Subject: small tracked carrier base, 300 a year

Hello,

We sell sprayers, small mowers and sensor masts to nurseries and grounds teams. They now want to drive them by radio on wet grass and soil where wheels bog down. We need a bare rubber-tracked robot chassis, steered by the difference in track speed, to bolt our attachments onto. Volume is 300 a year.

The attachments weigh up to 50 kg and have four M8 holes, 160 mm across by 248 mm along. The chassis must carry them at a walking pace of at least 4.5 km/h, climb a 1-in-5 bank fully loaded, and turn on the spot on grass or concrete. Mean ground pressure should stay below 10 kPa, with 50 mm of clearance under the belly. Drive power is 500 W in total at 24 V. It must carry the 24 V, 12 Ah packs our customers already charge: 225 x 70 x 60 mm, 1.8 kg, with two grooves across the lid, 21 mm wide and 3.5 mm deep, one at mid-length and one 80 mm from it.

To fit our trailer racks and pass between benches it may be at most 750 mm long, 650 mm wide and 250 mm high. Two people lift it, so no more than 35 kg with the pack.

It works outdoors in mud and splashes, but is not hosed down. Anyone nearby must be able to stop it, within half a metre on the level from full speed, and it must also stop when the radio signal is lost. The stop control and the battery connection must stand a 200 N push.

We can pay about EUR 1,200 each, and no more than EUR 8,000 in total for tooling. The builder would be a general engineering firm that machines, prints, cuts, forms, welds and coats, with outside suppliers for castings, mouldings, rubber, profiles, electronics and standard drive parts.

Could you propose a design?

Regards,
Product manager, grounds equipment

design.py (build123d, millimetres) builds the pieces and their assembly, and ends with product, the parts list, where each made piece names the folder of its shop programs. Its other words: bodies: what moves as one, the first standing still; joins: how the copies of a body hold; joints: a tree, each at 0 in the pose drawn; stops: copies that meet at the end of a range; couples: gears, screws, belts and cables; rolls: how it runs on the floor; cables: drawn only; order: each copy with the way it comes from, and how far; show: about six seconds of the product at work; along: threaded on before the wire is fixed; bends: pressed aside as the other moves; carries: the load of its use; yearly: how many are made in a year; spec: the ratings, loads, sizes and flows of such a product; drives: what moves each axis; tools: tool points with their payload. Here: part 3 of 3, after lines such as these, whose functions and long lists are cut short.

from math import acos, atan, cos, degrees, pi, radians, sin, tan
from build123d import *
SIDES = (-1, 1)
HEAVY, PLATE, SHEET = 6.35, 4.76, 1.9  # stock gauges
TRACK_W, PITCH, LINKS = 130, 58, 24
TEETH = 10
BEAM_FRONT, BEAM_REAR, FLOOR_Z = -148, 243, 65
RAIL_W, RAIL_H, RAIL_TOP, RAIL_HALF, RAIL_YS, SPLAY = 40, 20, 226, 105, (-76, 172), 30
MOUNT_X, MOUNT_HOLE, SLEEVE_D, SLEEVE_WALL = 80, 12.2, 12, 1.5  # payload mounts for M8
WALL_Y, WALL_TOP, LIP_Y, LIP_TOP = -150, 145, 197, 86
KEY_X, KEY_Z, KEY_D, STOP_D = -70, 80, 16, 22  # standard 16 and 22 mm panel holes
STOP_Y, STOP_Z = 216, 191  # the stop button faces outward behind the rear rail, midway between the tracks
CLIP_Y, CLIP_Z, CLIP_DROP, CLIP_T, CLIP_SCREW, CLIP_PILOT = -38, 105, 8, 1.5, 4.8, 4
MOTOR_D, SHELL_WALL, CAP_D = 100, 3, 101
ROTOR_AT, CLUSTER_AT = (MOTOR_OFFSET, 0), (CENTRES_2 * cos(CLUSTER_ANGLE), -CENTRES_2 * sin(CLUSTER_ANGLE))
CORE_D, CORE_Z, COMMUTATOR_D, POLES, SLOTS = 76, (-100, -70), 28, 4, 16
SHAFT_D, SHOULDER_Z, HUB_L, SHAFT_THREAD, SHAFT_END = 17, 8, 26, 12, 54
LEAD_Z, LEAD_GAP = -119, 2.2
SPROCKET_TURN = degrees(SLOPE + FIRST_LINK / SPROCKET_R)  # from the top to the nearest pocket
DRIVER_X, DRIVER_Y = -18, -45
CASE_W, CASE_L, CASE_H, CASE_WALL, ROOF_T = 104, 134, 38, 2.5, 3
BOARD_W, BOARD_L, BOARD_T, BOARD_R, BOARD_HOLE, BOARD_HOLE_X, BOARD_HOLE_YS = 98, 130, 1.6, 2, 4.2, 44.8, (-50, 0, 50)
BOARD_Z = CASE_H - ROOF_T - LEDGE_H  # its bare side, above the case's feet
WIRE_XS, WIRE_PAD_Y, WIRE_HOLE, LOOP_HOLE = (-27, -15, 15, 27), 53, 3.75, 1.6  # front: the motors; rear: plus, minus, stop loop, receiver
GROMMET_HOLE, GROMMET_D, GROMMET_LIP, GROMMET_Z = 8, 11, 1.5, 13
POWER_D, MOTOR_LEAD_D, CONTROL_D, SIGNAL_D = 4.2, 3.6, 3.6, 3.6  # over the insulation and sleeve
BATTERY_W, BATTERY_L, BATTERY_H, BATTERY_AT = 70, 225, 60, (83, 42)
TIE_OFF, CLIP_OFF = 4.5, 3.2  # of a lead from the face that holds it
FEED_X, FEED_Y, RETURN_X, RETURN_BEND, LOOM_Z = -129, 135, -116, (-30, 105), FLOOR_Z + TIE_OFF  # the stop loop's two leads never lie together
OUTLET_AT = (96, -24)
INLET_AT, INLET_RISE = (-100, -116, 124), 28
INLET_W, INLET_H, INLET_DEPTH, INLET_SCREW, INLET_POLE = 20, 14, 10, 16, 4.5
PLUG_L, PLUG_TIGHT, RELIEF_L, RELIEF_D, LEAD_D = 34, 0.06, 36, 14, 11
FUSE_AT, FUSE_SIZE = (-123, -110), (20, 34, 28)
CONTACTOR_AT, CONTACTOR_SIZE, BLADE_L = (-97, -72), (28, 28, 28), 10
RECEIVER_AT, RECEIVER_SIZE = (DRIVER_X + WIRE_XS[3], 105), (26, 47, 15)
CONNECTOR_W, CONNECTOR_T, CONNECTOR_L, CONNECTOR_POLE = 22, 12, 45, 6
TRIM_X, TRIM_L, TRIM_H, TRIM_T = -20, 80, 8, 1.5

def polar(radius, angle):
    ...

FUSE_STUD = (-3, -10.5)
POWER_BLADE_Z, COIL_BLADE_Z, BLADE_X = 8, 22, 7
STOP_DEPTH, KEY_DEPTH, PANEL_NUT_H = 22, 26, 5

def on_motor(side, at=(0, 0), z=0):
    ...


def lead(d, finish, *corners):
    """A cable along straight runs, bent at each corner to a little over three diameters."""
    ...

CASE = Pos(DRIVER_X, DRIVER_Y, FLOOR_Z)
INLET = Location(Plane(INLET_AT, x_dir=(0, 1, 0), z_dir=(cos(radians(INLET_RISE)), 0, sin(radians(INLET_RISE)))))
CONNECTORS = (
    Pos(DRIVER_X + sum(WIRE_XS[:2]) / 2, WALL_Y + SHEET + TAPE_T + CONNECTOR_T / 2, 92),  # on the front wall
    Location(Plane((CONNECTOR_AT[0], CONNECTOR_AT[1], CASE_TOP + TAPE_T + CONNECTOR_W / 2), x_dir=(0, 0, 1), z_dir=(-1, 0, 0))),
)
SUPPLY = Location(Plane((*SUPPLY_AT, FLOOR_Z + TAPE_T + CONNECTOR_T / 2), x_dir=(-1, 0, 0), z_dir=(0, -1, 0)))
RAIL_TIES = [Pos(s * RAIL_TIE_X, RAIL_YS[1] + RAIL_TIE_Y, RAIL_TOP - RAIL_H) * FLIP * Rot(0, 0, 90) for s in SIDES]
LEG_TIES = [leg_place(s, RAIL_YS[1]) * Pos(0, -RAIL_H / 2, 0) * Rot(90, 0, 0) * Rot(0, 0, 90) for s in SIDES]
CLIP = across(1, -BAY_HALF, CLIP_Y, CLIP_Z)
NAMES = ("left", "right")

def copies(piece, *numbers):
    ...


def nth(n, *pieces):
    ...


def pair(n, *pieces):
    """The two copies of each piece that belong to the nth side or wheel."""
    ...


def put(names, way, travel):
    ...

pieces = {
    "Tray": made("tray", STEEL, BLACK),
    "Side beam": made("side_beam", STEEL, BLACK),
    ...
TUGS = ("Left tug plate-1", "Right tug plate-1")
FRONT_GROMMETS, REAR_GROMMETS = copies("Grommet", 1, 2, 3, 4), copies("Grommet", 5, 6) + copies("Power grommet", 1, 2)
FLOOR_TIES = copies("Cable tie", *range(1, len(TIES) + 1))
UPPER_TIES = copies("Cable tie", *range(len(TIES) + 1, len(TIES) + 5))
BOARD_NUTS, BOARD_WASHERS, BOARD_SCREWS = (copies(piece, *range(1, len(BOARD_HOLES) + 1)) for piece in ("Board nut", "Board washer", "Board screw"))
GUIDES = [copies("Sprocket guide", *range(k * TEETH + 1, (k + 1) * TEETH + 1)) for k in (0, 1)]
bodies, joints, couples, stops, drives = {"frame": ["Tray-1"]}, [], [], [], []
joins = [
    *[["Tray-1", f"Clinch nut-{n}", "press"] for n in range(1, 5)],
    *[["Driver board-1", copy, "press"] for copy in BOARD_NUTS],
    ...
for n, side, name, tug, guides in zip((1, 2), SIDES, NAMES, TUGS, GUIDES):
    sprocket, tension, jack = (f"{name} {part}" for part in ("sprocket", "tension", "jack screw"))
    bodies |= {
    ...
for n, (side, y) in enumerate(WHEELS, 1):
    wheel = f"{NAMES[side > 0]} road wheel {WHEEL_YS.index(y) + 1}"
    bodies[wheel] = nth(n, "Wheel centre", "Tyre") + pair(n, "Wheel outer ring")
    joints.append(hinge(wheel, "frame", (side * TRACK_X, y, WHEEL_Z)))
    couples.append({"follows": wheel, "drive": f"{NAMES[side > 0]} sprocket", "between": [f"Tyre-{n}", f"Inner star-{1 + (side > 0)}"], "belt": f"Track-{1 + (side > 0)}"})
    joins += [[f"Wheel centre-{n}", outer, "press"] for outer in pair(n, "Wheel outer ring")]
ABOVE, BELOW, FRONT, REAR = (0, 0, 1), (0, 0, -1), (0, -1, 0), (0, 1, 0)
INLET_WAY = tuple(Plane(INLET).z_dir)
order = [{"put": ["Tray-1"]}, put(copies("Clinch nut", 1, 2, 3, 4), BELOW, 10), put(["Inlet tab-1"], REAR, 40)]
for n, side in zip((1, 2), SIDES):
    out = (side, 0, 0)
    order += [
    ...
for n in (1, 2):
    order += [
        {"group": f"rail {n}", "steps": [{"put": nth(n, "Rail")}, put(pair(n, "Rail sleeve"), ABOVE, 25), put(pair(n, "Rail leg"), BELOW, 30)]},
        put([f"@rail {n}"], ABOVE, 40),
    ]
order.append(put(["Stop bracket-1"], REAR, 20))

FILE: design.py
# The frame is powder-coated here, its threads and seats masked. From here on, every screw without a locknut takes threadlocker.
for n, side, tug, guides in zip((1, 2), SIDES, TUGS, GUIDES):
    out, inward = (side, 0, 0), (-side, 0, 0)
    motor = nth(n, "Gear case", "Gear cover", "Motor shell", "Tail cap", "Brush plate", "Armature", "Cluster gear", "Output shaft", "Output bearing", "Pilot bearing", "Front bearing", "Tail bearing", "Lip seal")
    order += [
        {"put": motor + pair(n, "Cluster bearing") + copies("Magnet", *range(POLES * n - POLES + 1, POLES * n + 1)), "path": [[-side * (SHAFT_END + 1), 0, 0], [0, -160, 0]]},
        put(pair(n, "Motor screw", "Motor bolt"), out, 55),
        put(pair(n, "Motor washer"), inward, 20),
        put(pair(n, "Motor nut"), inward, 20),
        put(nth(n, "Shaft key"), (0, *polar(1, 90 - SPROCKET_TURN)), 10),
        {"put": [tug], "path": [[0, 10, 0], [0, 0, 170]]},
        put(nth(n, "Jack washer"), REAR, 10),
        put(nth(n, "Jack nut"), BELOW, 20),
        put(nth(n, "Jack screw"), REAR, 55),
        {"group": f"sprocket {n}", "steps": [{"put": nth(n, "Inner star")}, put(nth(n, "Sprocket hub"), out, 20), put(guides, out, 20), put(nth(n, "Outer star"), out, 20)]},
        {"group": f"idler {n}", "steps": [
            {"put": nth(n, "Idler")},
            put(nth(2 * n - 1, "Idler outer ring", "Idler inner ring"), inward, 20),
            put(nth(n, "Idler spacer"), out, 50),
            put(nth(2 * n, "Idler outer ring", "Idler inner ring"), out, 20),
            put(nth(n, "Head washer"), out, 20),
            put(nth(n, "Idler bolt"), out, 155),
            put(nth(n, "Idler collar"), inward, 100)]},
        *[{"group": f"wheel {k}", "steps": [
            {"put": nth(k, "Wheel centre", "Tyre")},
            put(nth(2 * k - 1, "Wheel outer ring", "Wheel inner ring"), inward, 15),
            put(nth(k, "Wheel spacer"), out, 25),
            put(nth(2 * k, "Wheel outer ring", "Wheel inner ring"), out, 15)]} for k in (2 * n - 1, 2 * n)],
        # The belt is never levered over a rim: sprocket, idler and road wheels are laid into the loose loop on the bench, and all slide on together. It comes off the same way.
        {"group": f"running gear {n}", "steps": [
            {"put": [f"@sprocket {n}"]},
            *[put([group], out, 60) for group in (f"@idler {n}", f"@wheel {2 * n - 1}", f"@wheel {2 * n}")],
            {"put": nth(n, "Track"), "in_place": "wound"}]},
        put([f"@running gear {n}"], out, 110),
        put(nth(n, "Sprocket washer"), out, 35),
        put(nth(n, "Sprocket nut"), out, 35),  # to 60 N m
        put(pair(n, "Wheel bolt"), out, 50),  # to 20 N m
        put(nth(n, "Idler washer"), inward, 50),
        put(nth(n, "Idler nut"), inward, 45),  # to 120 N m, once the belt is taut
    ]
OUT_BETWEEN_RAILS = [[0, 95, 0], [0, 0, 130]]
order += [
    {"put": ["Battery-1"], "path": [[-15, 0, 50], [0, 300, 0]]},
    *[{"group": f"strap {n}", "steps": [{"put": nth(n, "Battery strap")}, put(nth(n, "Strap pad"), BELOW, 65)]} for n in (1, 2)],
    *[put([f"@strap {n}"], ABOVE, 170) for n in (1, 2)],
    put(copies("Strap screw", 1, 2, 3, 4), ABOVE, 170),
    put(["Cable clip-1"], (1, 0, 0), 20),
    put(["Clip screw-1"], (1, 0, 0), 20),
    {"put": ["Fuse block-1", "Contactor-1"], "path": [[60, 0, 0], [0, 130, 0], [0, 0, 170]]},
    put(["Receiver-1"], ABOVE, 170),
    put(copies("Tray screw", *range(5, 11)), BELOW, 12),
    {"put": ["Inlet-1"], "path": [[-6 * v for v in INLET_WAY], *OUT_BETWEEN_RAILS]},
    put(copies("Inlet screw", 1, 2), INLET_WAY, 100),
    # The driver is closed on the bench: its leads are soldered to the board and drawn through the covers' grommets, and then their crimped contacts click into the connectors.
    {"group": "board", "steps": [{"put": ["Driver board-1"]}, put(BOARD_NUTS, BELOW, 10), put(copies("Gap pad", 1, 2), ABOVE, 10)]},
    {"group": "cover 1", "steps": [{"put": ["Driver cover-1"]}, put(FRONT_GROMMETS, FRONT, 10)]},
    {"group": "cover 2", "steps": [{"put": ["Driver cover-2"]}, put(REAR_GROMMETS, REAR, 10)]},
    {"group": "driver", "steps": [
        {"put": ["Driver case-1"]},
        {"put": ["@board"], "path": [[0, 0, -1], [0, -CASE_L, 0]]},
        put(BOARD_WASHERS, ABOVE, 10),
        put(BOARD_SCREWS, ABOVE, 25),
        *[step for n, way in ((1, FRONT), (2, REAR)) for step in (put(nth(n, "Driver gasket"), way, 10), put([f"@cover {n}"], way, 10), put(copies("Cover screw", *range(4 * n - 3, 4 * n + 1)), way, 14))]]},
    {"put": ["@driver"], "path": [[0, 0, 65], *OUT_BETWEEN_RAILS]},
    put(copies("Tray screw", 1, 2, 3, 4), BELOW, 12),
    put(["Stop button-1", "Key switch-1"], REAR, 60),
    {"put": ["Stop nut-1"], "path": [[0, -STOP_DEPTH - 2, 0], [0, 0, -50], [0, 120, 0]]},
    {"put": ["Key nut-1"], "path": [[0, -KEY_DEPTH - 2, 0], [0, 0, 55], [0, 120, 0]]},
    {"put": FLOOR_TIES, "path": [[0, 0, 8]]},
    put(UPPER_TIES[:2], BELOW, 10),
    *[put([copy], Plane(place).z_dir, 10) for copy, place in zip(UPPER_TIES[2:], LEG_TIES)],
    put(["Edge trim-1"], ABOVE, 90),
    {"put": ["Tape pad-1"], "path": [[0, 10, 0], [0, 0, 140]]},
    {"put": nth(1, "Motor socket", "Motor plug"), "path": [[0, 10, 0], [0, 0, 140]]},
    {"put": ["Tape pad-2"], "path": [[0, 0, 45], [0, -100, 0]]},
    {"put": nth(2, "Motor socket", "Motor plug"), "path": [[0, 0, 45], [0, -100, 0]]},
    put(["Tape pad-3"], ABOVE, 170),
    put(nth(1, "Supply socket", "Supply plug"), ABOVE, 170),
    {"put": ["Battery plug-1", "Strain relief-1"], "path": [[15 * v for v in INLET_WAY], [0, 0, 110]]},
]

# Supply rails; the channels are mixed and the currents held by the microcontroller's program
#   24 V, 28 A rated, 60 A peak: battery > orange lead > inlet > 40 A fuse > contactor > supply connector > driver; 4 mm2 both ways.
#   Stop loop, 24 V, 0.2 A: 2 A fuse > key switch > stop button > contactor's coil, and by the supply connector's signal pin > the driver's brake relays and enable line; 0.75 mm2, sleeved.
#   12 V, 0.15 A: the driver's regulator > its gate drivers and comparators. 5 V, 0.1 A: a second regulator behind it > microcontroller, current amplifiers, and the receiver by the four-core signal cable.
#   Left and right motor, 14 A rated, 30 A peak: a MOSFET bridge each > shunt in the motor's line > brake relay > keyed connector > motor; 2 x 2.5 mm2, the left one reversed.
#     The limit is 30 A driving and braking, and falls to 14 A as the summed heat of a winding or a bridge's thermistor asks; comparators cut the bridges at 40 A.
#   Stop button, key, a blown fuse or a lost supply release the relays, whose back contacts put 0.39 ohm across each motor: 29 A from full speed, with no power needed.
#   The motors have no holding brake, encoder or fan: stopped with the full load on 15 degrees, it creeps at about 0.3 m/s, so it is parked on the level.
RED, DARK, ORANGE = "#a01818 plastic", "#101012 plastic", "#f96425 plastic"


def on(place, x=0, y=0, z=0):
    return (place * Pos(x, y, z)).position


def from_board(x, end):
    """From a pad on the board down to the height of its grommet."""
    return on(CASE, x, end * WIRE_PAD_Y, BOARD_Z - BOARD_T), on(CASE, x, end * WIRE_PAD_Y, GROMMET_Z)


def from_motor(side, pole):
    """The outlet of one motor lead, and the end of its first straight."""
    return [on(on_motor(side, ROTOR_AT), -CAP_D / 2 - out, side * pole * LEAD_GAP, LEAD_Z) for out in (3, 20)]


def blade(side, z, out=0):
    return Vector(CONTACTOR_AT[0] + side * BLADE_X, CONTACTOR_AT[1] + CONTACTOR_SIZE[1] / 2 + BLADE_L + out, FLOOR_Z + z)


def key_tag(side, out=0):
    return Vector(KEY_X + 4 * side, LIP_Y - KEY_DEPTH - out, KEY_Z)


def supply_pin(pole, end, out=0):
    """Pole 1 is plus, -1 minus and 0 the signal pin; end 1 is the driver's."""
    return on(SUPPLY, -pole * CONNECTOR_POLE, 0, -out if end > 0 else CONNECTOR_L + out) + (0, 0, 0 if pole else 3)


def down_leg(side):
    """From the stop button under the rail, past the payload bolt, and down the inside of one leg."""
    under, tag = on(RAIL_TIES[side > 0], z=TIE_OFF), Vector(4 * side, STOP_Y - STOP_DEPTH, STOP_Z)
    tied, down = on(LEG_TIES[side > 0], z=TIE_OFF), Vector(side * sin(radians(SPLAY)), 0, -cos(radians(SPLAY)))
    return [tag, tag - (0, 22, 0), (side * 28, RAIL_YS[1], under.Z - 2), under - (side * 10, 0, 0), (side * (MOUNT_X + 8), under.Y, under.Z), tied - down * 16, tied + down * 20]


FUSE = Pos(*FUSE_AT, FLOOR_Z)
WIRE_Z, OVER_WALL = FLOOR_Z + GROMMET_Z, WALL_TOP + TRIM_T + 3
FUSE_REAR, CLIPPED = FUSE_SIZE[1] / 2, on(CLIP, 0, -CLIP_DROP, CLIP_OFF)
RELIEF_END = PLATE + PLUG_L + RELIEF_L
BATTERY_TOP = FLOOR_Z + BATTERY_H + 4
INLET_PLUS, INLET_MINUS = ([on(INLET, pole * INLET_POLE, 0, -INLET_DEPTH - back) for back in (0, 17.6)] for pole in (-1, 1))
DROP_X = down_leg(1)[-1].X
cables = [
    lead(LEAD_D, ORANGE, on(INLET, z=RELIEF_END), on(INLET, z=RELIEF_END + 15), (48, -60, 177), (*OUTLET_AT, 160), (*OUTLET_AT, BATTERY_TOP)),
    lead(POWER_D, RED, *INLET_PLUS, on(FUSE, *FUSE_STUD, FUSE_SIZE[2] + 4)),
    lead(POWER_D, RED, on(FUSE, -7.5, FUSE_REAR, POWER_BLADE_Z), (FUSE_AT[0] - 7.5, *tuple(blade(-1, POWER_BLADE_Z, 14))[1:]), blade(-1, POWER_BLADE_Z, 14), blade(-1, POWER_BLADE_Z)),
    lead(POWER_D, RED, blade(1, POWER_BLADE_Z), blade(1, POWER_BLADE_Z, 14), supply_pin(1, -1, 14), supply_pin(1, -1)),
    lead(POWER_D, DARK, *INLET_MINUS, INLET_MINUS[1] + (0, 55, 0), supply_pin(-1, -1, 12), supply_pin(-1, -1)),
    *[lead(POWER_D, finish, *from_board(x, 1), (DRIVER_X + x, supply_pin(pole, 1, out).Y, WIRE_Z), supply_pin(pole, 1, out), supply_pin(pole, 1)) for pole, finish, x, out in ((1, RED, WIRE_XS[0], 14), (-1, DARK, WIRE_XS[1], 22))],
    lead(CONTROL_D, DARK, on(FUSE, 5, FUSE_REAR, 23), on(FUSE, 5, FUSE_REAR + 8, 23), CLIPPED - (0, 26, 0), CLIPPED + (0, 16, 0), (FEED_X, 25, LOOM_Z), (FEED_X, FEED_Y, LOOM_Z), (key_tag(1).X, FEED_Y, KEY_Z), key_tag(1)),
    lead(CONTROL_D, DARK, *down_leg(-1), (-DROP_X + 12, key_tag(-1, 16).Y, KEY_Z + 8), key_tag(-1, 16), key_tag(-1)),
    lead(CONTROL_D, DARK, *down_leg(1), (DROP_X, RAIL_YS[1], LOOM_Z), (RETURN_BEND[0], RAIL_YS[1], LOOM_Z), (*RETURN_BEND, LOOM_Z), (RETURN_X, RETURN_BEND[1], LOOM_Z), (RETURN_X, 22, LOOM_Z),
         (RETURN_X + 8, 0, 98), blade(1, COIL_BLADE_Z, 26) + (0, 0, 8), blade(1, COIL_BLADE_Z, 8) + (-2, 0, 0), blade(1, COIL_BLADE_Z) + (-2, 0, 0)),
    lead(CONTROL_D, DARK, blade(1, COIL_BLADE_Z) + (2, 0, 0), blade(1, COIL_BLADE_Z, 12) + (2, 0, 0), supply_pin(0, -1, 10), supply_pin(0, -1)),
    lead(CONTROL_D, DARK, blade(-1, COIL_BLADE_Z), blade(-1, COIL_BLADE_Z, 8), supply_pin(-1, -1, 28) + (3, 0, 0), supply_pin(-1, -1, 8) + (3, 0, -3), supply_pin(-1, -1) + (3, 0, -3)),
    lead(CONTROL_D, DARK, *from_board(WIRE_XS[2], 1), (DRIVER_X + WIRE_XS[2], 42, WIRE_Z), (DRIVER_X - 8, 76, WIRE_Z + 8), supply_pin(0, 1, 28) + (0, 0, 9), supply_pin(0, 1, 5), supply_pin(0, 1)),
    lead(SIGNAL_D, DARK, *from_board(WIRE_XS[3], 1), (RECEIVER_AT[0], 40, WIRE_Z), (RECEIVER_AT[0], 62, FLOOR_Z + 8), (RECEIVER_AT[0], RECEIVER_AT[1] - RECEIVER_SIZE[1] / 2 - 6, FLOOR_Z + 8)),
]
for pole, finish, left_x, right_x in zip(SIDES, (DARK, RED), WIRE_XS[:2], WIRE_XS[2:]):
    foot, head = (on(CONNECTORS[0], pole * CONNECTOR_POLE, 0, z) for z in (0, CONNECTOR_L))
    near, far = (on(CONNECTORS[1], -pole * CONNECTOR_POLE, 0, z) for z in (0, CONNECTOR_L))
    cables += [
        lead(MOTOR_LEAD_D, finish, *from_board(left_x, -1), (foot.X, foot.Y, WIRE_Z), foot),
        lead(MOTOR_LEAD_D, DARK, *from_motor(-1, pole), (head.X - 8 + 4 * pole, -166, OVER_WALL + 2), (head.X, head.Y, OVER_WALL + 2), head),
        lead(MOTOR_LEAD_D, finish, *from_board(right_x, -1), (DRIVER_X + right_x, -131, WIRE_Z), (near.X + 14, -129, near.Z), near + (14, 0, 0), near),
        lead(MOTOR_LEAD_D, DARK, *from_motor(1, pole), (3 - 2.5 * pole, -163, OVER_WALL), (3 - 2.5 * pole, -134, OVER_WALL), (-14 - 2 * pole, -112, far.Z), far + (-13, -24, 0), far + (-13, 0, 0), far),
    ]

product = {
    "name": "Rubber-tracked robot chassis",
    "yearly": 300,
    "pieces": pieces,
    "bodies": bodies,
    "joins": joins,
    "joints": joints,
    "stops": stops,
    "couples": couples,
    "drives": drives,
    "bends": [nth(n, "Track", "Idler") for n in (1, 2)],  # the belt goes slack or taut as the idler slides
    "rolls": {"along": [0, 1, 0], "wheels": []},
    "tools": [{"on": "Rail-1", "at": [0, sum(RAIL_YS) / 2, RAIL_TOP], "payload_kg": 50}],
    "carries": [{"on": ["Rail-1", "Rail-2"], "newtons": 500}],
    "cables": cables,
    "order": order,
    "show": [
        {"move": {"roll": TEETH * PITCH, "left sprocket": 360, "right sprocket": 360}, "seconds": 2.4},  # ahead
        {"move": {"left sprocket": 540, "right sprocket": 180}, "seconds": 1},
        {"move": {"left sprocket": 360, "right sprocket": 360}, "seconds": 1},
        {"move": {"roll": 0, "left sprocket": 0, "right sprocket": 0}, "seconds": 2},  # astern
    ],
    "spec": {
        "size": [550, 640, 220], "grams": 28000, "volts": 24, "watts": 500,
        "loads": [
            *[{"joint": f"{name} sprocket", "newton_metres": 30} for name in NAMES],
            {"on": "Inlet-1", "newtons": 200, "way": [-v for v in INLET_WAY], "at": list(INLET_AT)},
            {"on": "Stop button-1", "newtons": 200, "way": list(FRONT), "at": [0, STOP_Y, STOP_Z]},
        ],
    },
}
